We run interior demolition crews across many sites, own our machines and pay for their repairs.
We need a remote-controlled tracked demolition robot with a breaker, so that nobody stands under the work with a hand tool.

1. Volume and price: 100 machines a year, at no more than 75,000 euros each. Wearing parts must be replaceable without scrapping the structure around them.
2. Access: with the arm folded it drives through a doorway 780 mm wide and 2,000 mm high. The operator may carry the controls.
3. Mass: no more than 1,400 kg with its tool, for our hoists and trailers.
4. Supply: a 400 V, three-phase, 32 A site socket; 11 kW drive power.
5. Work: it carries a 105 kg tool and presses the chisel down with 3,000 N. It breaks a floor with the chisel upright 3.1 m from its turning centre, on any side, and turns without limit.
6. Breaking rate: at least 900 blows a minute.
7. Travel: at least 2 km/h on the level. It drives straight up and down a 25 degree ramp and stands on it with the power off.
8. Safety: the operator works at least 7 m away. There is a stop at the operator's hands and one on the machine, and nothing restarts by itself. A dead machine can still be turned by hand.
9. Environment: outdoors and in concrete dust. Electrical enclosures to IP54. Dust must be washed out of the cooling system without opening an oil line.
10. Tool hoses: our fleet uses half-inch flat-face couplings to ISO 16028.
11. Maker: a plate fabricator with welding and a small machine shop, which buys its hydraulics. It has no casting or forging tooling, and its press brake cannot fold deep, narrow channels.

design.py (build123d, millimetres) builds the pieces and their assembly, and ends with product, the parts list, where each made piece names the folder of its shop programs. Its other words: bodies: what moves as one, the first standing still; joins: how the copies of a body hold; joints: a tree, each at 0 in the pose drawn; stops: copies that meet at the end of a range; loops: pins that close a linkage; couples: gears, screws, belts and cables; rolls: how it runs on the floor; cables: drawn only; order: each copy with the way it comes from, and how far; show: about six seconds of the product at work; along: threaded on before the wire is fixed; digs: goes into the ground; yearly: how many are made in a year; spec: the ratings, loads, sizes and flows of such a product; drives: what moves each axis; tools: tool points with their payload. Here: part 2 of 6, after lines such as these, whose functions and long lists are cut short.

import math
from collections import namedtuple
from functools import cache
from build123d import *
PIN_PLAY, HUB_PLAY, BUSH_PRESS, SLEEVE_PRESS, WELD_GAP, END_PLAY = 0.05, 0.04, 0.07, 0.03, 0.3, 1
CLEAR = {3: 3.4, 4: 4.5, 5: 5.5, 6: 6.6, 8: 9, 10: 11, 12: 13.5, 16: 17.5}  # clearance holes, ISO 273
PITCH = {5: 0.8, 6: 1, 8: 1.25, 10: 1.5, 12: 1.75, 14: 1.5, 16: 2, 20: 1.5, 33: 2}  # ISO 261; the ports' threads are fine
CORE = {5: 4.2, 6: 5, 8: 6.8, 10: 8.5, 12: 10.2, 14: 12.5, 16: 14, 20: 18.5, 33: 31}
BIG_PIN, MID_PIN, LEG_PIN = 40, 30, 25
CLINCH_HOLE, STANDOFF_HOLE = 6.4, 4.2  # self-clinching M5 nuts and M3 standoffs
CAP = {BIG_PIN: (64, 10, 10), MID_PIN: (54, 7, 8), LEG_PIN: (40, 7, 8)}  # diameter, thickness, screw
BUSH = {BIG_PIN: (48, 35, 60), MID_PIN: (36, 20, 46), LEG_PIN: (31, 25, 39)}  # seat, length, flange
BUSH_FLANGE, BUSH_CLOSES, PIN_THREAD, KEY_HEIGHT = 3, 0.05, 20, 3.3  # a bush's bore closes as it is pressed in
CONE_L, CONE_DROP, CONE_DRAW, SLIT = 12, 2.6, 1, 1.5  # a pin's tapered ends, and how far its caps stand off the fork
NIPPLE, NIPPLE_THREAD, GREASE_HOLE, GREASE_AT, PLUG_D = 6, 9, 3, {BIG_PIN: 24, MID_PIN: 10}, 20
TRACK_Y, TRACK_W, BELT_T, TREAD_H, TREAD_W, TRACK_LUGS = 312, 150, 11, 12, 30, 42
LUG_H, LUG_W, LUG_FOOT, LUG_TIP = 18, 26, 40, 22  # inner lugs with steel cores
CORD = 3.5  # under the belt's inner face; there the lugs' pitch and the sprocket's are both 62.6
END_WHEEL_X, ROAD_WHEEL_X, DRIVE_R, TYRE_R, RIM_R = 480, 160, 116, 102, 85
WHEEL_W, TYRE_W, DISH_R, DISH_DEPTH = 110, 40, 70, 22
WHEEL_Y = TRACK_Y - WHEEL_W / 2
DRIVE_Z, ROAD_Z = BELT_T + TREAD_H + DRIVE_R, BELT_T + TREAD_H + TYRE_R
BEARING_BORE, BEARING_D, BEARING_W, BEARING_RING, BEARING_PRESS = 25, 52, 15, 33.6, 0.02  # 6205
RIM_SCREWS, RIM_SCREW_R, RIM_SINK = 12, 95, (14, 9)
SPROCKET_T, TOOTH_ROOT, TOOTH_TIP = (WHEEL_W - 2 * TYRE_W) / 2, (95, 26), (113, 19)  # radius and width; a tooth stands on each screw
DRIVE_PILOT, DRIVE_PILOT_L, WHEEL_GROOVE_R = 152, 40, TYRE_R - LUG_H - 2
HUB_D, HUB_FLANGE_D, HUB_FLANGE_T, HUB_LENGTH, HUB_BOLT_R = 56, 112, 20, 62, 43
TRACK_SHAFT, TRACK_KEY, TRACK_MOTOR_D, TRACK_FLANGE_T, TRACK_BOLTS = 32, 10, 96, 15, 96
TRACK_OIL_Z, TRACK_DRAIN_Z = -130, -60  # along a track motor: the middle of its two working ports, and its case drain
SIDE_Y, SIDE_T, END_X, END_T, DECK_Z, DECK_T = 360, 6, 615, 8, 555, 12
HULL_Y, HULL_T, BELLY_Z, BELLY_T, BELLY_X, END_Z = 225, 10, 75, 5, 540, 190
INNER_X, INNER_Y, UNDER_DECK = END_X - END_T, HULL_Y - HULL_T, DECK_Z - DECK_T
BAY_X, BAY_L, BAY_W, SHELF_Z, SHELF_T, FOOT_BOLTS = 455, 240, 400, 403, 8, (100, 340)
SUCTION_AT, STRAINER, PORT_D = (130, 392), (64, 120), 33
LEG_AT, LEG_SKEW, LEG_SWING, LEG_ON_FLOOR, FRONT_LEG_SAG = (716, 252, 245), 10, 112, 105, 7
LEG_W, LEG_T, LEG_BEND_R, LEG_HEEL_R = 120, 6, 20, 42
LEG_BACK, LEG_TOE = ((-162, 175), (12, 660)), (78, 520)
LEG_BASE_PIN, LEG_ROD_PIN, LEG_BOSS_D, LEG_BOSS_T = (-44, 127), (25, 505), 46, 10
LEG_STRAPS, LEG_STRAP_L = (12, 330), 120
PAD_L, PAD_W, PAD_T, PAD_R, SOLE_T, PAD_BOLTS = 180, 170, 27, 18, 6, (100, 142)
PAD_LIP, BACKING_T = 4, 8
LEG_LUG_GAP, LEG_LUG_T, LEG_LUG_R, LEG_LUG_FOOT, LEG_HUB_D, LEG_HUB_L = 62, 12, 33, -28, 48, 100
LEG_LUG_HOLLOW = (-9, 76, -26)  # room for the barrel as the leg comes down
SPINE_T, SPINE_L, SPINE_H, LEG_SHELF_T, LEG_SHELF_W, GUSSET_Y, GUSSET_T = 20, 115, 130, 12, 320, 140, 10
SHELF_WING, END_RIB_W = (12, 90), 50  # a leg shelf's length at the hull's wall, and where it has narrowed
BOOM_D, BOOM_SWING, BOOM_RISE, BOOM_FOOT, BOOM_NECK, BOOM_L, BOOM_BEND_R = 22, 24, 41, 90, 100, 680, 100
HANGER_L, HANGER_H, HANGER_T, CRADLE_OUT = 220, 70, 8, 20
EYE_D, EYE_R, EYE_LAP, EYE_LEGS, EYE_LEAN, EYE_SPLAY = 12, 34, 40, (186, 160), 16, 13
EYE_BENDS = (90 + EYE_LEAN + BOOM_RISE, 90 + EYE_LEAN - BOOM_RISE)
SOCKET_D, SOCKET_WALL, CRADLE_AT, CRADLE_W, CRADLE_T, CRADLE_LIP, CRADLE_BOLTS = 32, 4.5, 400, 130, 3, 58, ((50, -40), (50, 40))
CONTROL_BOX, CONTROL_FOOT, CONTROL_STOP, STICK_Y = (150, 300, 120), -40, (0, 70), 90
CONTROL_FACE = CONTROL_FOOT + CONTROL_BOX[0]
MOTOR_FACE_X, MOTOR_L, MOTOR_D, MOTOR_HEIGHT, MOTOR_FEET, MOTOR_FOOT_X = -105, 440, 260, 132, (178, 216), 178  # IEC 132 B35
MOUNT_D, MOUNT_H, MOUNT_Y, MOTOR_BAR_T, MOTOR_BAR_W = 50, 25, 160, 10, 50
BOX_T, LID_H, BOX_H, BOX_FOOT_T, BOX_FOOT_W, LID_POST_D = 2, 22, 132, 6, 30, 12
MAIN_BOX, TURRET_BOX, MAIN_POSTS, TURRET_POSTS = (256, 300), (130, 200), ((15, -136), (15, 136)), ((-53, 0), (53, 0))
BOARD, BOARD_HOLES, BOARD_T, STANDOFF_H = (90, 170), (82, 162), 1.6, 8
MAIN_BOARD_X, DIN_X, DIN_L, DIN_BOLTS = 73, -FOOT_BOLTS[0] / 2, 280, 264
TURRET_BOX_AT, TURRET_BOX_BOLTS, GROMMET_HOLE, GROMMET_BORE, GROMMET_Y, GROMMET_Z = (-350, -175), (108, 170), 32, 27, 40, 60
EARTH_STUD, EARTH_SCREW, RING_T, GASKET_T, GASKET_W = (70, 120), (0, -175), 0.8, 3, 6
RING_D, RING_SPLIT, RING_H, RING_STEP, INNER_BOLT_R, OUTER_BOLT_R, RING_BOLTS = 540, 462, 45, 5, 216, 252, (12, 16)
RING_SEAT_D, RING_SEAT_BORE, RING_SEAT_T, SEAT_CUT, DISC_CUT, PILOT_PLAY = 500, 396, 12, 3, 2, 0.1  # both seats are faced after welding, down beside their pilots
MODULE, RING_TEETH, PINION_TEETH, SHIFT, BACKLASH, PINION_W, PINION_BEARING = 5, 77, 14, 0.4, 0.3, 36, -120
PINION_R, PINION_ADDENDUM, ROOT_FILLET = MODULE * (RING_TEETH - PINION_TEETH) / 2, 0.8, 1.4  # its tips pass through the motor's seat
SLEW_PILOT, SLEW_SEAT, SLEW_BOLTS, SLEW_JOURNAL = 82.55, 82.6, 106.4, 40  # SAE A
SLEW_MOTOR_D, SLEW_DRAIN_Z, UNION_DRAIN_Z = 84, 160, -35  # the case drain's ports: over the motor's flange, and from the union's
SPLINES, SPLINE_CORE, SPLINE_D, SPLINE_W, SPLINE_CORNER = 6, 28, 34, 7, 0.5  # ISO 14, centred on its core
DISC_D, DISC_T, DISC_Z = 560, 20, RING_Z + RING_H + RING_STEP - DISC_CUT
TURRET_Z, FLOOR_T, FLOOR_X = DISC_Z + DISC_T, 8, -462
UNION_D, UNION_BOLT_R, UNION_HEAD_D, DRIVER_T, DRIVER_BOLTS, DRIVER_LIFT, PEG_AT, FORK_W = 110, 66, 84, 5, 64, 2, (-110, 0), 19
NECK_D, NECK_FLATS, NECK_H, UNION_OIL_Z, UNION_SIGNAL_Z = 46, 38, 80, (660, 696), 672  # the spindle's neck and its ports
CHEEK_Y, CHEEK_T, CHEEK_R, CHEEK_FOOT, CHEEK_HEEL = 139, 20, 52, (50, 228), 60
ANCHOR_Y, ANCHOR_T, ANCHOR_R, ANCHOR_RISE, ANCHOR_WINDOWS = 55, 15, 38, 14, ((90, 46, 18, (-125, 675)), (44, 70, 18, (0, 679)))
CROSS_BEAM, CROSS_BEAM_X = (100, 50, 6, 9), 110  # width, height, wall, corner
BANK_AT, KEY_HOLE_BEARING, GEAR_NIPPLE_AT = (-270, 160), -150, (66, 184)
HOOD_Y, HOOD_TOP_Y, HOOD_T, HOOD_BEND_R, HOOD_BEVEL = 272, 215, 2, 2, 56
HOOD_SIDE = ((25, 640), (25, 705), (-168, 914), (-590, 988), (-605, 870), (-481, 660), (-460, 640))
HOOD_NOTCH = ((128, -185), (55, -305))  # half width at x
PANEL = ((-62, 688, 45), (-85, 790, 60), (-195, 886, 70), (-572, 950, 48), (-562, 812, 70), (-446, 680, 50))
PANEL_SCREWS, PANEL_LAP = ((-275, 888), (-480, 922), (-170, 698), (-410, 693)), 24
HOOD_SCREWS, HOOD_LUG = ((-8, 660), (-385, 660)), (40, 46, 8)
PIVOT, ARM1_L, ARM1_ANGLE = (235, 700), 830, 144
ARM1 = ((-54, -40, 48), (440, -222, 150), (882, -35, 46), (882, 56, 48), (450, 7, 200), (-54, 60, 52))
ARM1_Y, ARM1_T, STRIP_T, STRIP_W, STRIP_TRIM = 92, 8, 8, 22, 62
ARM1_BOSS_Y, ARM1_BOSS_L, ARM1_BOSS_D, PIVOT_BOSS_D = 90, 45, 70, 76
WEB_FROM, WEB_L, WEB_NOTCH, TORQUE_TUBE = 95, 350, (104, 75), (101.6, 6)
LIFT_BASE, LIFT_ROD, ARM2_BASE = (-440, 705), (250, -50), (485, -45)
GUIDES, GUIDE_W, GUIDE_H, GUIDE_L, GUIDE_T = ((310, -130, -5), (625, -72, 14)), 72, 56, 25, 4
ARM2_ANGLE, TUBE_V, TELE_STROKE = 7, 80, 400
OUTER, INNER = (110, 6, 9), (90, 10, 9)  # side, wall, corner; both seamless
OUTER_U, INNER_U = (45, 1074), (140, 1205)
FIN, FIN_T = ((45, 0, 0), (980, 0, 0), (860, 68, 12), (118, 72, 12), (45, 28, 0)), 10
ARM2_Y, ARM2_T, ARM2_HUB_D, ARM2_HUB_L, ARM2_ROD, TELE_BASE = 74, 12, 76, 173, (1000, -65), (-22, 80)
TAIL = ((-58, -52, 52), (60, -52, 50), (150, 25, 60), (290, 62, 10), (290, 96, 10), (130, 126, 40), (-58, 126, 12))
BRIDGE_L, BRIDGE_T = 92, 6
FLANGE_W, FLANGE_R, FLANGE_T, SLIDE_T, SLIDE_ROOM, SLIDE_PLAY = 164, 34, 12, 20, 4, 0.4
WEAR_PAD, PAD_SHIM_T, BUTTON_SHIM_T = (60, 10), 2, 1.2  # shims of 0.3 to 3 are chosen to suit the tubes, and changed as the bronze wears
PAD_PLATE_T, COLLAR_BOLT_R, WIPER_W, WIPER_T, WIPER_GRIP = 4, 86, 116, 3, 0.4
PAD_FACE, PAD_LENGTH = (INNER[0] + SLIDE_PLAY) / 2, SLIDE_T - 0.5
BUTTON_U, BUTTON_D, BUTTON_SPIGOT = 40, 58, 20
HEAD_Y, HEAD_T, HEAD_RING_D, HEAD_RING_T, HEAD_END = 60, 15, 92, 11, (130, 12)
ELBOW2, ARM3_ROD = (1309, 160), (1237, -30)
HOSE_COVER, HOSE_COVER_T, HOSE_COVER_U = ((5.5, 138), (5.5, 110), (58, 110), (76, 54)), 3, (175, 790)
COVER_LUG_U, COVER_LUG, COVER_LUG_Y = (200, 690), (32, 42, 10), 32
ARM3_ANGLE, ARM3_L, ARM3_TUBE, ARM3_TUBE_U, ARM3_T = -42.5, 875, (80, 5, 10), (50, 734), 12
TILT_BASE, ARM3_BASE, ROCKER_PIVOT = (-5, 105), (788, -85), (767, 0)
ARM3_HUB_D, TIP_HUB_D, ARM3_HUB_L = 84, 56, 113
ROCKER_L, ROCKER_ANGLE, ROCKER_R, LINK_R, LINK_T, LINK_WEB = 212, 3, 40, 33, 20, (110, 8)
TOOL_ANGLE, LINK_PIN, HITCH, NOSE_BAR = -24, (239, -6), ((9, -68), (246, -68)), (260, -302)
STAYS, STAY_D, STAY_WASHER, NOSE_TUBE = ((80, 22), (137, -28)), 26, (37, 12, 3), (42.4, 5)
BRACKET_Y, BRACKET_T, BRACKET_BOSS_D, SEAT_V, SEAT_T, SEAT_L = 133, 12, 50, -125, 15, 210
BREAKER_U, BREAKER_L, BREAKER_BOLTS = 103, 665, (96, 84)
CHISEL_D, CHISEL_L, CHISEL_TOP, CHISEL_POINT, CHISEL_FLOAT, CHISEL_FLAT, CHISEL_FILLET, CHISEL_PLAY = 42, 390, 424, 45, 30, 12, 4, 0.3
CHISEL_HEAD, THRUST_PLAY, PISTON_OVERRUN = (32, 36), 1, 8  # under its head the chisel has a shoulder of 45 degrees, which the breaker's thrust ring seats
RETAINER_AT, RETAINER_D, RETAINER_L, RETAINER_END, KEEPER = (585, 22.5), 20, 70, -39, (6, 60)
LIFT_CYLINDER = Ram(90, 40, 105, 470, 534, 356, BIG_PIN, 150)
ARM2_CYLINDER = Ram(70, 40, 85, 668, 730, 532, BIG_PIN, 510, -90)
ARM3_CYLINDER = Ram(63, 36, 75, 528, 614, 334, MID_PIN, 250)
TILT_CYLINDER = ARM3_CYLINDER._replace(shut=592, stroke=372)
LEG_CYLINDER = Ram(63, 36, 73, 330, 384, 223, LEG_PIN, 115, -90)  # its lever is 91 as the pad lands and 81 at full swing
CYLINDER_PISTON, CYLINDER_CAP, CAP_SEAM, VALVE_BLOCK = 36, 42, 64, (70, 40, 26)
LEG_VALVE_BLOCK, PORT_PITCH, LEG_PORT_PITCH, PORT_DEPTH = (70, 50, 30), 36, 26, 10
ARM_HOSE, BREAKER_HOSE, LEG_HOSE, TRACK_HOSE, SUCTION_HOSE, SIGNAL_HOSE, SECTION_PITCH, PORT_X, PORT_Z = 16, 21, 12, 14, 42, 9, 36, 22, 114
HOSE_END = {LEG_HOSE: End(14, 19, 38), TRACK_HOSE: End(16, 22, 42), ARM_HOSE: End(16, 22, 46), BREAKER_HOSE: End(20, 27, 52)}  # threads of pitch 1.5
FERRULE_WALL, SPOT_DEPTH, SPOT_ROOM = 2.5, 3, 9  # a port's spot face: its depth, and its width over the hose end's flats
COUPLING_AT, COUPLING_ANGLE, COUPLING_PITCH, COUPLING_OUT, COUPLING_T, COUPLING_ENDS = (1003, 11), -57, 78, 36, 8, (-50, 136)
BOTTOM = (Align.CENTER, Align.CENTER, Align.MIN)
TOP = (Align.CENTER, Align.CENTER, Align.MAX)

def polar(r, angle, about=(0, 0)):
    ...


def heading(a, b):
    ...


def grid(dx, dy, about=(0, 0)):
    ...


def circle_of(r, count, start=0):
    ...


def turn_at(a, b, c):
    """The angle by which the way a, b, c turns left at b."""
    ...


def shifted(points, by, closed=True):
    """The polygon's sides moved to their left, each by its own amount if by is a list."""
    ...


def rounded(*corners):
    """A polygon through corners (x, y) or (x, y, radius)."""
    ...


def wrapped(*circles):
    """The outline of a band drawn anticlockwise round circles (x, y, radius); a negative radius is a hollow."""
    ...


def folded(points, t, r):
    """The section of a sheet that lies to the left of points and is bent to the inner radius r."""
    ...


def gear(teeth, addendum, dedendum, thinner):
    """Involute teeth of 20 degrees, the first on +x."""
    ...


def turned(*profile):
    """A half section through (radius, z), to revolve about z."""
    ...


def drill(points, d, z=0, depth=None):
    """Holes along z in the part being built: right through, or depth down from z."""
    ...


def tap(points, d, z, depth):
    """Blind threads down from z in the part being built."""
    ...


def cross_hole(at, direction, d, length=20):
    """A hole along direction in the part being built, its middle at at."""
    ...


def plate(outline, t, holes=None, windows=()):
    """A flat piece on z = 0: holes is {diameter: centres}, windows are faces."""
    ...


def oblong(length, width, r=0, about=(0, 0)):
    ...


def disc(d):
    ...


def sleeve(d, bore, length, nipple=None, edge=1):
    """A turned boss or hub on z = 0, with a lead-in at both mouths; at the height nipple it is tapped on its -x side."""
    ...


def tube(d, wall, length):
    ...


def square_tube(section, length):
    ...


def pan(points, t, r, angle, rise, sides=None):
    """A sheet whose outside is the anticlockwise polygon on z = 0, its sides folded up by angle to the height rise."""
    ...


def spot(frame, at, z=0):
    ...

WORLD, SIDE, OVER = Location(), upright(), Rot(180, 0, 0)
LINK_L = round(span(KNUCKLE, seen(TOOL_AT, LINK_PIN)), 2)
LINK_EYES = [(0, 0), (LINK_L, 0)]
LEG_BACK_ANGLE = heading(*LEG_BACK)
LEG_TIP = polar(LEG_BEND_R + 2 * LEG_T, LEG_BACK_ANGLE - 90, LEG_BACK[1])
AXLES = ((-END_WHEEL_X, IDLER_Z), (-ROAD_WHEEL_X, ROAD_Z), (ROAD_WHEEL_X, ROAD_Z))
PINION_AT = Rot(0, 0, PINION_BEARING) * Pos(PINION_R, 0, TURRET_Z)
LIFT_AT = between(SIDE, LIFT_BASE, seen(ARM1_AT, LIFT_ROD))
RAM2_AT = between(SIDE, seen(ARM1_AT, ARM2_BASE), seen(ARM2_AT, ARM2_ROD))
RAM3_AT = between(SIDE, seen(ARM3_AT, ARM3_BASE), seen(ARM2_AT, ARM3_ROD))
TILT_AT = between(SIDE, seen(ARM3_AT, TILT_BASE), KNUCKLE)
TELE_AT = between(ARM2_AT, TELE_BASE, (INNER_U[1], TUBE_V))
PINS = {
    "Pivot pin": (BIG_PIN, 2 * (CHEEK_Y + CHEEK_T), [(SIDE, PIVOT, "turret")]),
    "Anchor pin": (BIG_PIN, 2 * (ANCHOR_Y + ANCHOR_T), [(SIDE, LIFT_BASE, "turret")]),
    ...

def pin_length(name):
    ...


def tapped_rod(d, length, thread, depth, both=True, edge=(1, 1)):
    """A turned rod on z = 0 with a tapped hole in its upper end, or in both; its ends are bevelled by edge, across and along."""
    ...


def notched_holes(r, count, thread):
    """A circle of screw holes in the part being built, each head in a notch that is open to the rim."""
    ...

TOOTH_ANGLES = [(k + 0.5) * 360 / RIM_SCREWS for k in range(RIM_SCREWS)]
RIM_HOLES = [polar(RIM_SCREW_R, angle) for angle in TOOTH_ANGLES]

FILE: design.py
def make_drive_wheel():
    """The outer half, with the pilot on which sprocket and inner rim are centred."""
    outer, inner, pilot = WHEEL_W - DISH_DEPTH, WHEEL_W - TYRE_W, (DRIVE_PILOT - 0.1) / 2
    end = inner - DRIVE_PILOT_L
    with BuildPart() as part:
        revolve(turned((HUB_D / 2, 46), (DISH_R - 6, 46), (DISH_R - 2, end), (pilot - 1, end), (pilot, end + 1), (pilot, inner), (DRIVE_R, inner), (DRIVE_R, WHEEL_W - 3), (DRIVE_R - 3, WHEEL_W),
                       (DISH_R - 2, WHEEL_W), (DISH_R - 4, WHEEL_W - 2), (DISH_R - 8, outer), (HUB_D / 2 + 1, outer), (HUB_D / 2, outer - 1)))
        drill(RIM_HOLES, CLEAR[8])
        drill(RIM_HOLES, RIM_SINK[0], WHEEL_W, RIM_SINK[1])
        tap(circle_of(HUB_BOLT_R, 5, 36), 10, outer, 22)
    return part.part


def make_sprocket():
    """Two lie side by side between the wheel's halves; their teeth bear on the whole flank of the track's lugs."""
    tooth = [(x, j * width / 2, r) for j, (x, width), r in ((-1, TOOTH_ROOT, 3), (-1, TOOTH_TIP, 4), (1, TOOTH_TIP, 4), (1, TOOTH_ROOT, 3))]
    outline = rounded(*[(*polar(y, angle + 90, polar(x, angle)), r) for angle in TOOTH_ANGLES for x, y, r in tooth])
    return plate(outline, SPROCKET_T, {DRIVE_PILOT + 0.3: [(0, 0)], CLEAR[8]: RIM_HOLES})


def make_drive_rim():
    bore = DRIVE_PILOT / 2
    with BuildPart() as part:
        revolve(turned((bore, 0), (DRIVE_R - 3, 0), (DRIVE_R, 3), (DRIVE_R, TYRE_W), (bore + 1, TYRE_W), (bore, TYRE_W - 1)))
        tap(RIM_HOLES, 8, TYRE_W, 22)
    return part.part


def keyed(d, key, play=0):
    """A shaft's section with its parallel key on +x, DIN 6885."""
    with BuildSketch() as sketch:
        Circle((d - play) / 2)
        Rectangle(d / 2 + KEY_HEIGHT - 4 * play, key - 3 * play, align=(Align.MIN, Align.CENTER))
    return sketch.sketch


def make_drive_hub():
    low, spigot = HUB_FLANGE_T - HUB_LENGTH, HUB_D / 2 - 0.02
    with BuildPart() as part:
        revolve(turned((0, low), (spigot - 1, low), (spigot, low + 1), (spigot, 0), (HUB_FLANGE_D / 2, 0), (HUB_FLANGE_D / 2, HUB_FLANGE_T - 1),
                       (HUB_FLANGE_D / 2 - 1, HUB_FLANGE_T), (0, HUB_FLANGE_T)))
        extrude(keyed(TRACK_SHAFT, TRACK_KEY), HUB_LENGTH, both=True, mode=Mode.SUBTRACT)
        notched_holes(HUB_BOLT_R, 5, 10)
    return part.part


# ---------------------------------------------------------------- outriggers
def make_right_leg_half():
    """Two halves, welded along the back, make a channel that is open outward; one piece is too deep for the brake."""
    back = Plane((*LEG_BACK[0], 0), x_dir=(*polar(1, LEG_BACK_ANGLE - 90), 0), z_dir=(*polar(-1, LEG_BACK_ANGLE), 0))
    knee = polar(LEG_BEND_R + 2 * LEG_T, LEG_BACK_ANGLE - 90, LEG_BACK[0])
    behind = [polar(5, LEG_BACK_ANGLE + 90, p) for p in LEG_BACK]
    with BuildPart() as part:
        extrude(back * folded([(300, LEG_W / 2), (0, LEG_W / 2), (0, 0)], LEG_T, LEG_BEND_R), 600, both=True, dir=back.z_dir)
        extrude(wrapped((0, 0, LEG_HEEL_R), (*LEG_TOE, 0), (*LEG_TIP, 0), (*behind[1], 0), (*behind[0], 0), (*knee, 0)), LEG_W, both=True, mode=Mode.INTERSECT)
        drill([(0, 0), LEG_ROD_PIN], LEG_PIN)
    return part.part


def make_left_leg_half():
    with BuildPart() as part:
        add(mirror(make_right_leg_half(), Plane.XY, mode=Mode.PRIVATE))
    return part.part


def make_leg_boss():
    return sleeve(LEG_BOSS_D, LEG_PIN, LEG_BOSS_T)


def make_leg_strap():
    return plate(oblong(LEG_STRAP_L, LEG_W - 2 * LEG_T), LEG_T)


def make_sole():
    return plate(oblong(PAD_L, PAD_W, PAD_R), SOLE_T, {CLEAR[6]: grid(*PAD_BOLTS)})


def make_pad_backing():
    """The pad is cured round it, and is changed with it."""
    return plate(oblong(PAD_L - 2 * PAD_LIP, PAD_W - 2 * PAD_LIP, PAD_R - PAD_LIP), BACKING_T, {6: grid(*PAD_BOLTS)})


def make_pad():
    with BuildPart() as part:
        extrude(oblong(PAD_L, PAD_W, PAD_R), PAD_T)
        fillet(part.edges().group_by(Axis.Z)[-1], 8)
        extrude(oblong(PAD_L - 2 * PAD_LIP, PAD_W - 2 * PAD_LIP, PAD_R - PAD_LIP), BACKING_T, mode=Mode.SUBTRACT)
    return part.part


def leg_lug(offset):
    """Reaches from the hinge to the spine; the lugs lie askew, so their length goes with their offset from the leg's plane."""
    skew = math.radians(LEG_SKEW)
    reach = (LEG_AT[1] - SPINE_T / 2 - offset * math.sin(skew)) / math.cos(skew)
    outline = wrapped((0, 0, LEG_LUG_R), LEG_LUG_HOLLOW, (*LEG_BASE_PIN, LEG_LUG_R - 8), (-reach, LEG_LUG_FOOT + SPINE_H - 10, 0), (-reach, LEG_LUG_FOOT, 0), (-40, LEG_LUG_FOOT - 10, -10))
    return plate(outline, LEG_LUG_T, {LEG_HUB_D + WELD_GAP: [(0, 0)], LEG_PIN: [LEG_BASE_PIN]})


def make_inner_lug():
    return leg_lug(-LEG_LUG_GAP / 2)


def make_outer_lug():
    return leg_lug(LEG_LUG_GAP / 2 + LEG_LUG_T)


def make_leg_hub():
    return sleeve(LEG_HUB_D, BUSH[LEG_PIN][0], LEG_HUB_L, LEG_HUB_L / 2)


def make_spine():
    return plate(rounded((0, 0), (SPINE_L, 0), (SPINE_L, SPINE_H, 10), (30, SPINE_H, 10), (0, SPINE_H + 60)), SPINE_T)


def make_leg_gusset():
    """From the end plate to an inner lug: it takes the twist of one loaded outrigger."""
    skew = math.radians(LEG_SKEW)
    length = LEG_AT[0] - END_X - (LEG_AT[1] - GUSSET_Y) * math.tan(skew) - (LEG_LUG_GAP / 2 + LEG_LUG_T) / math.cos(skew)
    return plate(oblong(length, SPINE_H, about=(length / 2, SPINE_H / 2)), GUSSET_T)


def make_leg_shelf():
    """Its root runs out to the hull's walls, which take its pull."""
    half = [(0, -HULL_Y), (SHELF_WING[0], -HULL_Y), (SHELF_WING[1], -LEG_SHELF_W / 2, 40), (SPINE_L + 25, -LEG_SHELF_W / 2, 10), (SPINE_L + 45, 0, 30)]
    return plate(rounded(*half, *[(p[0], -p[1], *p[2:]) for p in half[-2::-1]]), LEG_SHELF_T)


def make_end_rib():
    """Two back each end plate from wall to wall, behind the leg shelf and behind the gussets' heads, so that the outriggers don't bend it."""
    return plate(oblong(END_RIB_W, 2 * INNER_Y), LEG_SHELF_T)


def make_boom_socket():
    with BuildPart() as part:
        add(tube(SOCKET_D, SOCKET_WALL, BOOM_FOOT))
        cross_hole((0, 0, BOOM_FOOT / 2), (0, 1, 0), CLEAR[8], 2 * SOCKET_D)
    return part.part


def make_cable_boom():
    with BuildPart() as part:
        with BuildLine():
            foot = Line((0, 0), (0, BOOM_NECK))
            knee = JernArc(foot @ 1, foot % 1, BOOM_BEND_R, BOOM_RISE - 90)
            PolarLine(knee @ 1, BOOM_L, BOOM_RISE)
        with BuildSketch(Plane.XZ):
            Circle(BOOM_D / 2)
        sweep()
        cross_hole((0, BOOM_FOOT / 2, 0), Vector(0, 0, 1).rotate(Axis.Y, -BOOM_SWING), CLEAR[8], 2 * BOOM_D)
    return part.part


def make_cable_eye():
    """A pigtail that is closed below, where it lies along the boom's tip. Its legs cross above, 25 apart: the supply cable is turned in between them."""
    with BuildPart() as part:
        for side, plane, leg, bend in zip((-1, 1), (Plane.XY, Plane.XY.rotated((EYE_SPLAY, 0, 0))), EYE_LEGS, EYE_BENDS):
            with BuildLine(plane):
                lap = Line((0, 0), (side * EYE_LAP / 2, 0))
                bow = JernArc(lap @ 1, lap % 1, EYE_R, side * bend)
                PolarLine(bow @ 1, leg, 90 + side * (bend - 90))
            with BuildSketch(Plane.YZ):
                Circle(EYE_D / 2)
            sweep()
    return part.part


def make_hanger():
    half = HANGER_L / 2
    return plate(rounded((-half, 0), (-half, -HANGER_H, 45), (half, -HANGER_H), (half, 0)), HANGER_T)


def make_cradle():
    """A hook that the control box drops into and hangs in by its own weight; the wing screws only lock it for travel."""
    floor, lip = CONTROL_FOOT - CRADLE_T, CONTROL_BOX[2] + 2 * CRADLE_T + END_PLAY
    with BuildPart() as part:
        section = [(floor + CRADLE_LIP, lip), (floor, lip), (floor, 0), (CONTROL_FACE, 0)]
        extrude(Plane.XZ * folded(section, CRADLE_T, CRADLE_T + 1), CRADLE_W / 2, both=True)
        drill(CRADLE_BOLTS, CLEAR[6])
    return part.part


# ---------------------------------------------------------------- power pack and electrics
def make_motor_bar():
    return plate(oblong(MOTOR_BAR_W, 2 * MOUNT_Y + MOUNT_D, 6), MOTOR_BAR_T,
                 {CLEAR[10]: [(0, j * y) for j in (-1, 1) for y in (MOUNT_Y, MOTOR_FEET[1] / 2)]})


LID_GAP, LID_PLAY = 2, 0.5  # from a box's rim up to the lid, and out to its flange
RAIL_BOLTS = [(0, j * DIN_BOLTS / 2) for j in (-1, 1)]
MAIN_GROMMETS = [Plane((i * MAIN_BOX[0] / 2, y, GROMMET_Z), z_dir=(i, 0, 0)) for i, y in ((-1, 0), (1, -GROMMET_Y), (1, GROMMET_Y), (1, 2.5 * GROMMET_Y))]
TURRET_GROMMET = Plane((-GROMMET_Y / 2, -TURRET_BOX[1] / 2, GROMMET_Z), z_dir=(0, -1, 0))


def trough(width):
    """A box's floor and two of its walls, in section; the other two are welded in all round."""
    return folded([(-width / 2, BOX_H), (-width / 2, 0), (width / 2, 0), (width / 2, BOX_H)], BOX_T, BOX_T)


def box_end(width):
    half = width / 2 - BOX_T
    return plate(rounded((-half, BOX_T, BOX_T), (half, BOX_T, BOX_T), (half, BOX_H), (-half, BOX_H)), BOX_T)


def make_main_box():
    with BuildPart() as part:
        extrude(Plane.XZ * trough(MAIN_BOX[0]), MAIN_BOX[1] / 2, both=True)
        drill(grid(*BOARD_HOLES, (MAIN_BOARD_X, 0)), STANDOFF_HOLE)
        drill([(DIN_X, y) for _, y in RAIL_BOLTS], CLEAR[5])
        drill([EARTH_STUD], 5)
        for wall in MAIN_GROMMETS:
            cross_hole(wall.origin, wall.z_dir, GROMMET_HOLE)
    return part.part


def make_main_box_end():
    return box_end(MAIN_BOX[0])


def make_lid_post():
    """The lid is screwed down on it from above, and so squeezes its gasket by a third."""
    return tapped_rod(LID_POST_D, BOX_H + LID_GAP - BOX_T, 5, 12, both=False, edge=(0.5, 0.5))


def lid(size, posts):
    """Its flanges only shed water; the gasket inside them seals."""
    low_left, high_left, low_right, high_right = grid(*[side + 2 * (BOX_T + LID_PLAY) for side in size])
    with BuildPart() as part:
        add(pan([low_left, low_right, high_right, high_left], BOX_T, BOX_T, 90, LID_H + BOX_T))
        drill(posts, CLEAR[5])
    return part.part


def make_main_lid():
    with BuildPart() as part:
        add(lid(MAIN_BOX, MAIN_POSTS))
        drill([(EARTH_STUD[0], -EARTH_STUD[1])], 5)
    return part.part


def make_box_foot():
    return plate(oblong(BOX_FOOT_W, FOOT_BOLTS[1] + 30, 5), BOX_FOOT_T, {CLEAR[8]: [(0, j * FOOT_BOLTS[1] / 2) for j in (-1, 1)], 5: RAIL_BOLTS})


def make_turret_box():
    with BuildPart() as part:
        extrude(Plane.YZ * trough(TURRET_BOX[1]), TURRET_BOX[0] / 2, both=True)
        drill(grid(*BOARD_HOLES), STANDOFF_HOLE)
        drill(grid(*TURRET_BOX_BOLTS), CLEAR[6])
        cross_hole(TURRET_GROMMET.origin, TURRET_GROMMET.z_dir, GROMMET_HOLE)
    return part.part


def make_turret_box_end():
    return box_end(TURRET_BOX[1])


def make_turret_lid():
    return lid(TURRET_BOX, TURRET_POSTS)


def make_valve_board():
    return plate(oblong(*BOARD, 2), BOARD_T, {3.2: grid(*BOARD_HOLES)})


# ---------------------------------------------------------------- turret and hood
BANK_BOLTS = grid(FOOT_BOLTS[1], FOOT_BOLTS[0], BANK_AT)
DRIVER_HOLES = [(i * DRIVER_BOLTS / 2, 0) for i in (-1, 1)]
OUTER_BOLTS = circle_of(OUTER_BOLT_R, RING_BOLTS[1])
KEY_HOLE = polar(INNER_BOLT_R, KEY_HOLE_BEARING)


def make_turret_disc():
    """A spigot below centres it in the outer race. Slewed over them one by one, the plugged key hole lets a key on to the inner race's screws."""
    motor_bolts = [spot(PINION_AT, (0, j * SLEW_BOLTS / 2))[:2] for j in (-1, 1)]
    with BuildPart() as part:
        add(plate(disc(DISC_D), DISC_T, {UNION_HEAD_D + 6: [(0, 0)], SLEW_SEAT: [spot(PINION_AT, (0, 0))], CLEAR[12]: OUTER_BOLTS,
                                        PLUG_D: [KEY_HOLE], 12: motor_bolts + [PEG_AT], 8: BANK_BOLTS[2:], NIPPLE: [GEAR_NIPPLE_AT]}))
        extrude(disc(DISC_D) - disc(RING_SPLIT - PILOT_PLAY), DISC_CUT, mode=Mode.SUBTRACT)
    return part.part


def make_turret_floor():
    half = HOOD_Y - HOOD_T - 1
    outline = rounded((FLOOR_X, -half, 55), (-120, -half), (-120, half), (FLOOR_X, half, 55))
    return plate(outline, FLOOR_T, {DISC_D + WELD_GAP: [(0, 0)], 8: BANK_BOLTS[:2], 6: grid(*TURRET_BOX_BOLTS[::-1], TURRET_BOX_AT)})


def make_turret_cheek():
    return plate(wrapped((*PIVOT, CHEEK_R), (CHEEK_FOOT[0], TURRET_Z + CHEEK_HEEL, 0), (CHEEK_FOOT[0], TURRET_Z, 0), (CHEEK_FOOT[1], TURRET_Z, 0)), CHEEK_T, {BIG_PIN: [PIVOT]})


def make_anchor():
    """A web that carries the lift cylinder's pull from its base to the cross beam, and by that to the cheeks; hoses and cables pass its windows."""
    width, height, *_ = CROSS_BEAM
    back, top = CROSS_BEAM_X - width / 2, TURRET_Z + height
    outline = wrapped((*LIFT_BASE, ANCHOR_R), (FLOOR_X + 6, TURRET_Z, 0), (back, TURRET_Z, 0), (back, top, 0), (back + width - 12, top, 0), (back + width - 12, top + 8, 0),
                      *[(x, LIFT_BASE[1] + ANCHOR_RISE, ANCHOR_R) for x in (back - 20, LIFT_BASE[0] + 2 * ANCHOR_R)])
    return plate(outline, ANCHOR_T, {BIG_PIN: [LIFT_BASE]}, [oblong(*window) for window in ANCHOR_WINDOWS])


def make_cross_beam():
    width, height, wall, r = CROSS_BEAM
    return plate(oblong(width, height, r), 2 * CHEEK_Y, windows=[oblong(width - 2 * wall, height - 2 * wall, r - wall)])


def make_hood_lug():
    width, height, t = HOOD_LUG
    return plate(rounded((-width / 2, 0), (width / 2, 0), (width / 2, height, 8), (-width / 2, height, 8)), t, {8: [(0, HOOD_SCREWS[0][1] - TURRET_Z)]})


def make_union_driver():
    """A torque arm that floats over the disc. Its fork straddles a peg with play, so that the union's spindle is turned but never guided."""
    outline = wrapped((0, 0, UNION_HEAD_D / 2 + 2), (PEG_AT[0] - 16, 14, 8), (PEG_AT[0] - 16, -14, 8))
    return plate(outline, DRIVER_T, {48: [(0, 0)], CLEAR[8]: DRIVER_HOLES}, [oblong(80, FORK_W, FORK_W / 2, (PEG_AT[0] - 26, 0))])


def spline(play=0):
    """The section of the slew motor's shaft, or with no play of the pinion's bore."""
    width, low = SPLINE_W / 2 - play, SPLINE_CORE / 2 - 3
    tooth = rounded((low, -width), (SPLINE_D / 2 - 5 * play, -width, SPLINE_CORNER + 5 * play), (SPLINE_D / 2 - 5 * play, width, SPLINE_CORNER + 5 * play), (low, width))
    with BuildSketch() as sketch:
        Circle((SPLINE_CORE - play) / 2)
        with PolarLocations(0, SPLINES):
            add(tooth)
    return sketch.sketch


def make_pinion():
    with BuildPart() as part:
        extrude(gear(PINION_TEETH, PINION_ADDENDUM, 1.25, BACKLASH), PINION_W)
        extrude(spline(), PINION_W, mode=Mode.SUBTRACT)
    return part.part


HOOD_BEVELS = (1, 2, 3, 4)
HOOD_FLARE = (HOOD_Y - HOOD_TOP_Y - HOOD_T * math.cos(math.radians(HOOD_BEVEL))) / math.tan(math.radians(HOOD_BEVEL))

def make_left_hood_side():
    window = shifted(PANEL, PANEL_LAP)
    with BuildPart() as part:
        add(pan(HOOD_SIDE, HOOD_T, HOOD_BEND_R, HOOD_BEVEL, HOOD_Y - HOOD_TOP_Y, HOOD_BEVELS))
        extrude(rounded(*[(*p, c[2] - PANEL_LAP) for p, c in zip(window, PANEL)]), HOOD_T, mode=Mode.SUBTRACT)
        drill(PANEL_SCREWS, CLINCH_HOLE)
        drill(HOOD_SCREWS, CLEAR[8])
    return part.part


def make_right_hood_side():
    with BuildPart() as part:
        add(mirror(make_left_hood_side(), Plane.XY, mode=Mode.PRIVATE))
    return part.part


def make_hood_shell():
    profile = shifted(HOOD_SIDE[1:-1], -HOOD_FLARE, closed=False)
    (wide, shoulder), (narrow, end) = HOOD_NOTCH
    notch = rounded((100, -wide), (100, wide), (shoulder, wide, 40), (end, narrow, 40), (end, -narrow, 40), (shoulder, -wide, 40))
    slope = heading(profile[2], profile[1])
    with BuildPart() as part:
        extrude(folded(profile, HOOD_T, HOOD_BEND_R), HOOD_TOP_Y, both=True)
        top = Plane((*profile[1], 0), x_dir=(*polar(1, slope), 0), z_dir=(*polar(1, slope + 90), 0))
        extrude(top * Pos(-profile[1][0], 0) * notch, 300, both=True, mode=Mode.SUBTRACT)
    return part.part


def make_hood_panel():
    return plate(rounded(*PANEL), 1.5, {CLEAR[5]: PANEL_SCREWS})


# ---------------------------------------------------------------- arm 1
def make_arm_1_plate():
    return plate(rounded(*ARM1), ARM1_T, {PIVOT_BOSS_D + WELD_GAP: [(0, 0)], ARM1_BOSS_D + WELD_GAP: [LIFT_ROD, ARM2_BASE, (ARM1_L, 0)]})


def strip(a, knee, b):
    """Closes a side box of arm 1 along the plates' edge from a over knee to b."""
    line = [polar(STRIP_TRIM, heading(a, knee), a), knee, polar(STRIP_TRIM, heading(b, knee), b)]
    with BuildPart() as part:
        extrude(folded(line, STRIP_T, knee[2] - STRIP_T * (turn_at(*line) > 0)), STRIP_W)
    return part.part


def make_front_strip():
    return strip(*ARM1[:3])


def make_rear_strip():
    return strip(*ARM1[3:])


def make_arm_1_web():
    width, depth = WEB_NOTCH
    return plate(rounded((0, -ARM1_Y), (WEB_L, -ARM1_Y), (WEB_L, -width / 2, 5), (WEB_L - depth, -width / 2, 45), (WEB_L - depth, width / 2, 45),
                         (WEB_L, width / 2, 5), (WEB_L, ARM1_Y), (0, ARM1_Y)), ARM1_T)


def make_torque_tube():
    return tube(*TORQUE_TUBE, 2 * ARM1_Y)


def make_pivot_boss():
    return sleeve(PIVOT_BOSS_D, BUSH[BIG_PIN][0], ARM1_BOSS_L, ARM1_BOSS_L - GREASE_AT[BIG_PIN])


def make_arm_1_boss():
    return sleeve(ARM1_BOSS_D, BIG_PIN, ARM1_BOSS_L)


def make_hose_guide():
    half = GUIDE_W / 2 + GUIDE_T
    with BuildPart() as part:
        extrude(Plane.YZ * folded([(half, 0), (half, GUIDE_H), (-half, GUIDE_H), (-half, 0)], GUIDE_T, GUIDE_T + 1), GUIDE_L / 2, both=True)
    return part.part


# ---------------------------------------------------------------- arm 2 and telescope
def make_outer_tube():
    return square_tube(OUTER, OUTER_U[1] - OUTER_U[0])


def make_fin():
    return plate(rounded(*FIN), FIN_T)


def make_tail_cheek():
    return plate(rounded(*TAIL), ARM2_T, {ARM2_HUB_D + WELD_GAP: [(0, 0)], MID_PIN: [TELE_BASE]})


def make_tail_bridge():
    return plate(oblong(BRIDGE_L, 2 * ARM2_Y), BRIDGE_T)


def make_tail_cap():
    """Shuts the tube's ridge above the bridge."""
    peak, foot = OUTER[0] / math.sqrt(2), TAIL[-1][1] - TUBE_V
    return plate(rounded((foot - peak, foot), (peak - foot, foot), (0, peak, OUTER[2])), BRIDGE_T)


def make_arm_2_hub():
    return sleeve(ARM2_HUB_D, BUSH[BIG_PIN][0], ARM2_HUB_L, ARM2_HUB_L / 2)


def make_arm_2_lug():
    front = OUTER_U[1] - FLANGE_T
    return plate(wrapped((*ARM2_ROD, 40), (front, 0, 0), (front, TUBE_V + 20, 0), (865, TUBE_V + 8, 12), (880, -20, -60)), ARM2_T, {BIG_PIN: [ARM2_ROD]})


COUPLING_HOLES = [(COUPLING_OUT, j * COUPLING_PITCH / 2) for j in (1, -1)]


def make_coupling_bracket():
    half, out = COUPLING_PITCH / 2 + 26, COUPLING_OUT + 26
    return plate(rounded((0, 12 - half), (out, -half, 22), (out, half, 22), (0, half - 12)), COUPLING_T, {PORT_D: COUPLING_HOLES})


def make_collar_flange():
    side, _, r = OUTER
    return plate(oblong(FLANGE_W, FLANGE_W, FLANGE_R), FLANGE_T, windows=[oblong(side + WELD_GAP, side + WELD_GAP, r)])


COLLAR_BOLTS = circle_of(COLLAR_BOLT_R, 4, 45)
POCKET_FLOOR = PAD_FACE + WEAR_PAD[1] + PAD_SHIM_T


def round_inner_tube(gap):
    return oblong(INNER[0] + gap, INNER[0] + gap, INNER[2] + gap / 2)


def make_slide_collar():
    """Four pockets hold the wear pads and their shims, and let the slide buttons through; each is greased from the rim."""
    pockets = [Rot(0, 0, angle) * oblong(2 * POCKET_FLOOR, WEAR_PAD[0] + 0.4) for angle in (0, 90)]
    with BuildPart() as part:
        add(plate(oblong(FLANGE_W, FLANGE_W, FLANGE_R), SLIDE_T, {8: COLLAR_BOLTS}, [round_inner_tube(SLIDE_ROOM), *pockets]))
        for x, y in circle_of(FLANGE_W / 2, 4):
            stub((x, y, SLIDE_T / 2), (-x, -y, 0), CORE[NIPPLE], FLANGE_W / 2, Mode.SUBTRACT)
            stub((x, y, SLIDE_T / 2), (-x, -y, 0), NIPPLE, NIPPLE_THREAD, Mode.SUBTRACT)
    return part.part


def make_wear_pad():
    """With the telescope out and the pad plate slid forward, it draws out of its pocket."""
    return plate(oblong(PAD_LENGTH, WEAR_PAD[0]), WEAR_PAD[1], {CORE[NIPPLE]: [(0, 0)]})


def make_pad_shim():
    return plate(oblong(PAD_LENGTH, WEAR_PAD[0]), PAD_SHIM_T, {NIPPLE: [(0, 0)]})


def make_pad_plate():
    return plate(oblong(FLANGE_W, FLANGE_W, FLANGE_R), PAD_PLATE_T, {CLEAR[8]: COLLAR_BOLTS}, [round_inner_tube(SLIDE_ROOM)])


def make_wiper():
    """Bonded to the pad plate; its lip presses on the inner tube."""
    return plate(oblong(WIPER_W, WIPER_W, 24), WIPER_T, windows=[round_inner_tube(-WIPER_GRIP)])


def make_cover_lug():
    length, width, t = COVER_LUG
    return plate(rounded((-length / 2, 0), (length / 2, 0), (length / 2, width, 6), (-length / 2, width, 6)), t, {8: [(0, COVER_LUG_Y - FIN_T / 2)]})


def hose_cover(side):
    """Along x from 0; y across from the fin, z up from the tubes' axis."""
    section = [(side * y, z) for y, z in HOSE_COVER][::side]
    with BuildPart() as part:
        extrude(Plane.YZ * folded(section, HOSE_COVER_T, HOSE_COVER_T + 1), HOSE_COVER_U[1] - HOSE_COVER_U[0], dir=(1, 0, 0))
        drill([(u - HOSE_COVER_U[0], side * COVER_LUG_Y) for u in COVER_LUG_U], CLEAR[8])
    return part.part


def make_left_hose_cover():
    return hose_cover(1)


def make_right_hose_cover():
    return hose_cover(-1)


def make_inner_tube():
    with BuildPart() as part:
        add(square_tube(INNER, INNER_U[1] - INNER_U[0]))
        for direction in ((1, 0, 0), (0, 1, 0)):
            cross_hole((0, 0, BUTTON_U), direction, BUTTON_SPIGOT, 2 * INNER[0])
    return part.part


def make_slide_button():
    height, spigot, low = OUTER[0] / 2 - OUTER[1] - PAD_FACE - BUTTON_SHIM_T, (BUTTON_SPIGOT + BUSH_PRESS) / 2, -INNER[1]
    with BuildPart() as part:
        revolve(turned((0, low), (spigot - 0.5, low), (spigot, low + 0.5), (spigot, 0), (BUTTON_D / 2, 0), (BUTTON_D / 2, height - 1), (BUTTON_D / 2 - 1, height), (0, height)))
    return part.part


def make_button_shim():
    return plate(disc(BUTTON_D), BUTTON_SHIM_T, {BUTTON_SPIGOT + 0.5: [(0, 0)]})


def make_head_end():
    return plate(oblong(2 * HEAD_Y, HEAD_END[0]), HEAD_END[1], {CLEAR[12]: [(0, 0)]})


def make_head_plate():
    outline = wrapped((*ELBOW2, 56), (1125, 240, -140), (1126, TUBE_V, 16), (1115, -5, -52), (*ARM3_ROD, 36), (1385, 20, -92))
    return plate(outline, HEAD_T, {BIG_PIN: [ELBOW2], MID_PIN: [ARM3_ROD]})


def make_head_ring():
    return sleeve(HEAD_RING_D, BIG_PIN, HEAD_RING_T)


# ---------------------------------------------------------------- arm 3, linkage and tool
def make_arm_3_tube():
    return square_tube(ARM3_TUBE, ARM3_TUBE_U[1] - ARM3_TUBE_U[0])


def make_elbow_cheek():
    outline = wrapped((0, 0, 52), (140, -14, 20), (140, 14, 20), (95, 95, -55), (*TILT_BASE, 36))
    return plate(outline, ARM3_T, {ARM3_HUB_D + WELD_GAP: [(0, 0)], MID_PIN: [TILT_BASE]})


def make_tip_cheek():
    outline = wrapped((ARM3_L, 0, 36), (660, 22, 12), (660, -22, 12), (690, -95, -55), (*ARM3_BASE, 30), (862, -78, -36))
    return plate(outline, ARM3_T, {TIP_HUB_D + WELD_GAP: [ROCKER_PIVOT, (ARM3_L, 0)], MID_PIN: [ARM3_BASE]})


def make_arm_3_hub():
    return sleeve(ARM3_HUB_D, BUSH[BIG_PIN][0], ARM3_HUB_L, ARM3_HUB_L / 2)


def make_tip_hub():
    return sleeve(TIP_HUB_D, BUSH[MID_PIN][0], ARM3_HUB_L, ARM3_HUB_L / 2)


def make_rocker():
    outline = wrapped((0, 0, ROCKER_R), (112, -85, -85), (ROCKER_L, 0, ROCKER_R), (128, -25, 116))
    return plate(outline, HEAD_T, {MID_PIN: [(0, 0), (ROCKER_L, 0)]})


def make_link_plate():
    with BuildPart() as part:
        add(plate(wrapped((0, 0, LINK_R), (LINK_L, 0, LINK_R)), LINK_T, {BUSH[MID_PIN][0]: LINK_EYES}))
        for x, _ in LINK_EYES:
            cross_hole((x, LINK_R, GREASE_AT[MID_PIN]), (0, 1, 0), NIPPLE, 2 * LINK_R)
    return part.part


def make_link_web():
    return plate(oblong(LINK_WEB[0], ARM3_HUB_L - 2 * LINK_T), LINK_WEB[1])


def make_holder_plate():
    outline = wrapped((0, 0, 37), (*HITCH[0], 28), (*HITCH[1], 28), (*LINK_PIN, 37), (165, 62, -52), (*STAYS[0], 27), (40, 42, -12))
    return plate(outline, HEAD_T, {MID_PIN: [(0, 0), LINK_PIN, *HITCH], CLEAR[12]: STAYS})


def make_holder_stay():
    return tapped_rod(STAY_D, 2 * HEAD_Y, 12, 24)


def make_bracket_plate():
    outline = wrapped((0, -72, 40), (-32, -165, 22), (45, -370, -150), (*NOSE_BAR, 38), (325, -180, -78), (*HITCH[1], 36), (122, 43, -120))
    return plate(outline, BRACKET_T, {MID_PIN: [*HITCH, NOSE_BAR]})


def make_bracket_boss():
    return sleeve(BRACKET_BOSS_D, MID_PIN, BRACKET_Y - HEAD_Y - HEAD_T - END_PLAY / 2)


def make_nose_tube():
    return tube(*NOSE_TUBE, 2 * BRACKET_Y)


def make_breaker_seat():
    return plate(oblong(SEAT_L, 2 * BRACKET_Y), SEAT_T, {CLEAR[16]: grid(*BREAKER_BOLTS)})


CHISEL_NOTCH = RETAINER_AT[0] - CHISEL_TOP - RETAINER_D / 2, RETAINER_AT[0] - CHISEL_TOP + CHISEL_FLOAT + RETAINER_D / 2 + 4


def make_chisel():
    r, head, neck = (CHISEL_D - CHISEL_PLAY) / 2, CHISEL_HEAD[0] / 2, CHISEL_HEAD[1]
    with BuildPart() as part:
        revolve(turned((0, 0), (head - 2, 0), (head, 2), (head, neck), (r, neck + r - head), (r, CHISEL_L - CHISEL_POINT), (4, CHISEL_L), (0, CHISEL_L)))
        notch = oblong(2 * r, CHISEL_NOTCH[1] - CHISEL_NOTCH[0], CHISEL_FILLET, (CHISEL_FLAT + r, sum(CHISEL_NOTCH) / 2))  # for the retainer pin
        extrude(Plane.XZ * notch, CHISEL_D, both=True, mode=Mode.SUBTRACT)
    return part.part


# ---------------------------------------------------------------- pins, caps and bushes
@cache
def pin(name):
    d = PINS[name][0]
    return tapped_rod(d - PIN_PLAY, pin_length(name), CAP[d][2], PIN_THREAD, edge=(CONE_DROP, CONE_L))


def expander(d):
    """A slit sleeve as it sits, spread in the fork's hole; the cap bears on z = 0."""
    thin, thick = [(d - PIN_PLAY) / 2 - CONE_DROP * (along + 2 * CONE_DRAW) / CONE_L for along in (0, CONE_L)]
    with BuildPart() as part:
        revolve(turned((thick, 0), (thin, -CONE_L), ((d + SLEEVE_PRESS) / 2, -CONE_L), ((d + SLEEVE_PRESS) / 2, 0)))
        Box(d, SLIT, CONE_L, align=(Align.MIN, Align.CENTER, Align.MAX), mode=Mode.SUBTRACT)
    return part.part


@cache
def cap(d):
    across, t, screw = CAP[d]
    sink, hole = 1.12 * screw, CLEAR[screw] / 2  # ISO 10642
    with BuildPart() as part:
        revolve(turned((hole, 0), (across / 2, 0), (across / 2, t - 2), (across / 2 - 2, t), (sink, t), (hole, t - sink + hole)))
    return part.part


@cache
def bush(d):
    """The flange stands on z = 0; the cross hole on -x is pressed in under its grease nipple."""
    seat, length, flange = BUSH[d]
    r, bore = (seat + BUSH_PRESS) / 2, (d + BUSH_CLOSES) / 2
    with BuildPart() as part:
        revolve(turned((bore, -length), (r - 0.5, -length), (r, 1 - length), (r, 0), (flange / 2, 0), (flange / 2, BUSH_FLANGE), (bore + 0.8, BUSH_FLANGE), (bore, BUSH_FLANGE - 0.8)))
        if d in GREASE_AT:
            cross_hole((-r, 0, -GREASE_AT[d]), (1, 0, 0), GREASE_HOLE)
    return part.part


def make_pivot_pin():
    return pin("Pivot pin")


def make_anchor_pin():
    return pin("Anchor pin")


def make_arm_1_pin():
    return pin("Arm 1 pin")


def make_arm_2_pin():
    return pin("Arm 2 pin")


def make_tail_pin():
    return pin("Tail pin")


def make_arm_3_pin():
    return pin("Arm 3 pin")


def make_linkage_pin():
    return pin("Linkage pin")


def make_bracket_pin():
    return pin("Bracket pin")


def make_leg_pin():
    return pin("Leg pin")


def make_lug_pin():
    return pin("Lug pin")


def make_large_cap():
    return cap(BIG_PIN)


def make_large_bush():
    return bush(BIG_PIN)


def make_medium_cap():
    return cap(MID_PIN)


def make_medium_bush():
    return bush(MID_PIN)


def make_small_cap():
    return cap(LEG_PIN)


def make_small_bush():
    return bush(LEG_PIN)


# ---------------------------------------------------------------- bought units
def block(size, at=(0, 0, 0), edge=0, mode=Mode.ADD):
    """A box in the part being built, standing on at, its upright edges rounded."""
    extrude(Pos(*at) * oblong(size[0], size[1], edge), size[2], mode=mode)


def stub(at, direction, d, length, mode=Mode.ADD):
    """A cylinder in the part being built, from at along direction."""
    with Locations(Plane(at, z_dir=direction)):
        Cylinder(d / 2, length, align=BOTTOM, mode=mode)


def hexagon(flats):
    return rounded(*circle_of(flats / math.sqrt(3), 6))


def tapped(d, points, top, bottom):
    return [{"male": False, "d": d, "pitch": PITCH[d], "from": [*p[:2], top], "to": [*p[:2], bottom]} for p in points]


def make_track():
    wheels = [(END_WHEEL_X, DRIVE_Z, DRIVE_R), *[(*axle, TYRE_R) for axle in AXLES[:2]]]
    inside, cords, belt, crown = [wrapped(*[(x, z, r + more) for x, z, r in wheels]) for more in (0, CORD, BELT_T, BELT_T + TREAD_H)]
    path = cords.outer_wire()
    first = path.param_at_point((END_WHEEL_X + DRIVE_R + CORD, DRIVE_Z, 0))
    stations = [Location(path.position_at(t), heading((0, 0), tuple(path.tangent_at(t)))) * Pos(0, CORD) for k in range(TRACK_LUGS) for t in [(first + k / TRACK_LUGS) % 1]]
    tread = rounded((-TREAD_W / 2 - 4, -4), (-TREAD_W / 2, -BELT_T - TREAD_H), (TREAD_W / 2, -BELT_T - TREAD_H), (TREAD_W / 2 + 4, -4))
    lug = rounded((-LUG_FOOT / 2, -4), (LUG_FOOT / 2, -4), (LUG_TIP / 2, LUG_H), (-LUG_TIP / 2, LUG_H))
    with BuildPart() as part:
        with BuildSketch():
            add([belt, *[s * tread for s in stations]])
            add(crown, mode=Mode.INTERSECT)
            add(inside, mode=Mode.SUBTRACT)
        extrude(amount=TRACK_W / 2, both=True)
        extrude([s * lug for s in stations], LUG_W / 2, both=True)
    return part.part


HUB_FACE = WHEEL_Y - HULL_Y + WHEEL_W - DISH_DEPTH + HUB_FLANGE_T  # from the hull's side


def make_track_motor():
    """Its brake valve lies in its end cover, under the two working ports. All ports face +y, which is up, so that the case stays full; they are sunk, and pass the hull's hole."""
    with BuildPart() as part:
        block((TRACK_BOLTS + 26, TRACK_BOLTS + 26, TRACK_FLANGE_T), edge=14)
        revolve(turned((0, -175), (40, -175), (TRACK_MOTOR_D / 2, -165), (TRACK_MOTOR_D / 2, TRACK_FLANGE_T), (42, TRACK_FLANGE_T), (42, 62), (32, 70), (0, 70)))
        drill([(0, 0)], 40.1, 70, 110)
        drill(grid(TRACK_BOLTS, TRACK_BOLTS), CLEAR[10])
        for hose, ports in TRACK_PORTS.items():
            spot_faced_ports(ports, hose)
    return part.part


def make_track_shaft():
    with BuildPart() as part:
        stub((0, 0, -39), (0, 0, 1), 40, HUB_FACE - HUB_LENGTH + 39)
        extrude(Pos(0, 0, HUB_FACE - HUB_LENGTH) * keyed(TRACK_SHAFT, TRACK_KEY, HUB_PLAY), HUB_LENGTH - 1)
        drill([(0, 0)], 10, HUB_FACE, 26)
    return part.part


def make_bearing_inner():
    return tube(BEARING_RING, (BEARING_RING - BEARING_BORE) / 2, BEARING_W)


def make_bearing_outer():
    return tube(BEARING_D, (BEARING_D - BEARING_RING) / 2 - 0.05, BEARING_W)


def eye(size, width):
    """A cylinder's bushed eye with its grease nipple, at the origin of the part being built; the bush is drawn as one with it."""
    r = size.pin / 2 + 11
    Cylinder(r, width)
    stub((0, 0, 0), (*polar(1, size.greased), 0), 7, r + 3)
    stub((0, 0, 0), (*polar(1, size.greased), 0), 5, r + 8)
    drill([(0, 0)], size.pin)


def valve_ports(size, angle, flank):
    """The two ports in a flank of a cylinder's holding valve, each with z outward."""
    return [Rot(angle, 0, 0) * Location((size.valve + i * PORT_PITCH / 2, flank * VALVE_BLOCK[1] / 2, size.barrel / 2 + 11), (-90 * flank, 0, 0)) for i in (-1, 1)]


def port_holes(ports, hose=ARM_HOSE):
    for frame in ports:
        with Locations(frame):
            Cylinder(HOSE_END[hose].thread / 2, PORT_DEPTH + 2, align=TOP, mode=Mode.SUBTRACT)


def spot_faced_ports(ports, hose):
    """In a round wall, each with a flat seat for its hose end's seal."""
    for frame in ports:
        with Locations(frame):
            Cylinder((HOSE_END[hose].flats + SPOT_ROOM) / 2, 2 * SPOT_DEPTH, align=BOTTOM, mode=Mode.SUBTRACT)
    port_holes(ports, hose)


def port_threads(ports, hose=ARM_HOSE):
    return [{"male": False, "d": HOSE_END[hose].thread, "pitch": 1.5, "from": spot(f, (0, 0)), "to": spot(f, (0, 0), -PORT_DEPTH - 2)} for f in ports]


def facing(at, direction, across=None):
    """A port with z outward; an elbow in it points across."""
    return Location(Plane(at, x_dir=across, z_dir=direction))


TELE_TAIL, TELE_VALVE = TAIL[-1][0] - TELE_BASE[0] - 1, (84, 112, 24)
ARM2_VALVE, ARM3_VALVE, TILT_VALVE, ON_TOP = -10, 180, 190, -90  # round their barrels
PORTS = {"Arm 2 cylinder": (RAM2_AT, valve_ports(ARM2_CYLINDER, ARM2_VALVE, 1)),
         "Telescope cylinder": (TELE_AT, [Pos(TELE_TAIL - TELE_VALVE[2] / 2, j * PORT_PITCH / 2, -TELE_VALVE[1] / 2) * OVER for j in (-1, 1)]),
         "Arm 3 cylinder": (RAM3_AT, valve_ports(ARM3_CYLINDER, ARM3_VALVE, -1)), "Tilt cylinder": (TILT_AT, valve_ports(TILT_CYLINDER, TILT_VALVE, 1)),
         "Lift cylinder": (LIFT_AT, valve_ports(LIFT_CYLINDER, ON_TOP, -1))}
LEG_PORTS = [facing((LEG_CYLINDER.valve - LEG_VALVE_BLOCK[0] / 2, LEG_CYLINDER.barrel / 2 + 15, j * LEG_PORT_PITCH / 2), (-1, 0, 0), (0, 1, 0)) for j in (-1, 1)]
TRACK_PORTS = {hose: [facing((0, TRACK_MOTOR_D / 2 - SPOT_DEPTH, z), (0, 1, 0), (1, 0, 0)) for z in along]
               for hose, along in ((TRACK_HOSE, [TRACK_OIL_Z + i * PORT_PITCH / 2 for i in (-1, 1)]), (LEG_HOSE, [TRACK_DRAIN_Z]))}
SLEW_DRAIN = facing((0, SLEW_MOTOR_D / 2 - SPOT_DEPTH, SLEW_DRAIN_Z), (0, 1, 0), (0, 0, -1))
SPINDLE_DRAIN = facing((0, -NECK_FLATS / 2, UNION_OIL_Z[1] - DECK_Z), (0, -1, 0), (0, 0, 1))
UNION_DRAIN = facing((SPOT_DEPTH - UNION_D / 2, 0, UNION_DRAIN_Z), (-1, 0, 0), (0, 1, 0))


def barrel(size, eye_width, port_angle, collar, ports, hose=ARM_HOSE, valve_block=VALVE_BLOCK):
    """A welded cylinder's barrel along x from its base pin, with its cap's seam, gland nut, holding valve and feed pipe."""
    bore, rod, outside, end, _, stroke, d, valve, _ = size
    eye_r, r = d / 2 + 11, outside / 2
    inside_end = CYLINDER_CAP + stroke + CYLINDER_PISTON
    with BuildPart() as part:
        revolve(rounded((d / 2 + 3, 0), (CYLINDER_CAP, 0), (CYLINDER_CAP, bore / 2), (inside_end, bore / 2), (inside_end, rod / 2 + 0.03), (end, rod / 2 + 0.03), (end, r + collar - 4),
                        (end - 4, r + collar), (end - 66, r + collar), (end - 68, r), (CAP_SEAM + 5, r), (CAP_SEAM, r + 2, 5), (CAP_SEAM - 5, r), (eye_r + 10, r),
                        (d / 2 + 3, d / 2 + 2)), Axis.X)
        eye(size, eye_width)
        port = end - 88 if valve < end / 2 else 90
        with Locations(Rot(port_angle, 0, 0)):
            for x, box in ((valve, valve_block), (port, (26, 26, VALVE_BLOCK[2]))):
                with Locations((x, 0, r - 4)):
                    Box(*box, align=BOTTOM)
            with Locations(Location(((valve + port) / 2, 0, r + 10), (0, 90, 0))):
                Cylinder(5, abs(port - valve))
        port_holes(ports, hose)
    return part.part


def piston_rod(size, eye_width):
    """Piston and rod along -x from the rod's pin; with no eye, the rod's end is tapped."""
    bore, rod, _, _, shut, _, d, *_ = size
    back, nose = CYLINDER_CAP - shut, -(d / 2 + 3) * bool(eye_width)
    with BuildPart() as part:
        revolve(rounded((back, 0), (nose, 0), (nose, rod / 2), (back + CYLINDER_PISTON, rod / 2), (back + CYLINDER_PISTON, bore / 2 - 0.03), (back, bore / 2 - 0.03)), Axis.X)
        if eye_width:
            eye(size, eye_width)
        else:
            stub((0, 0, 0), (-1, 0, 0), 12, 28, Mode.SUBTRACT)
    return part.part
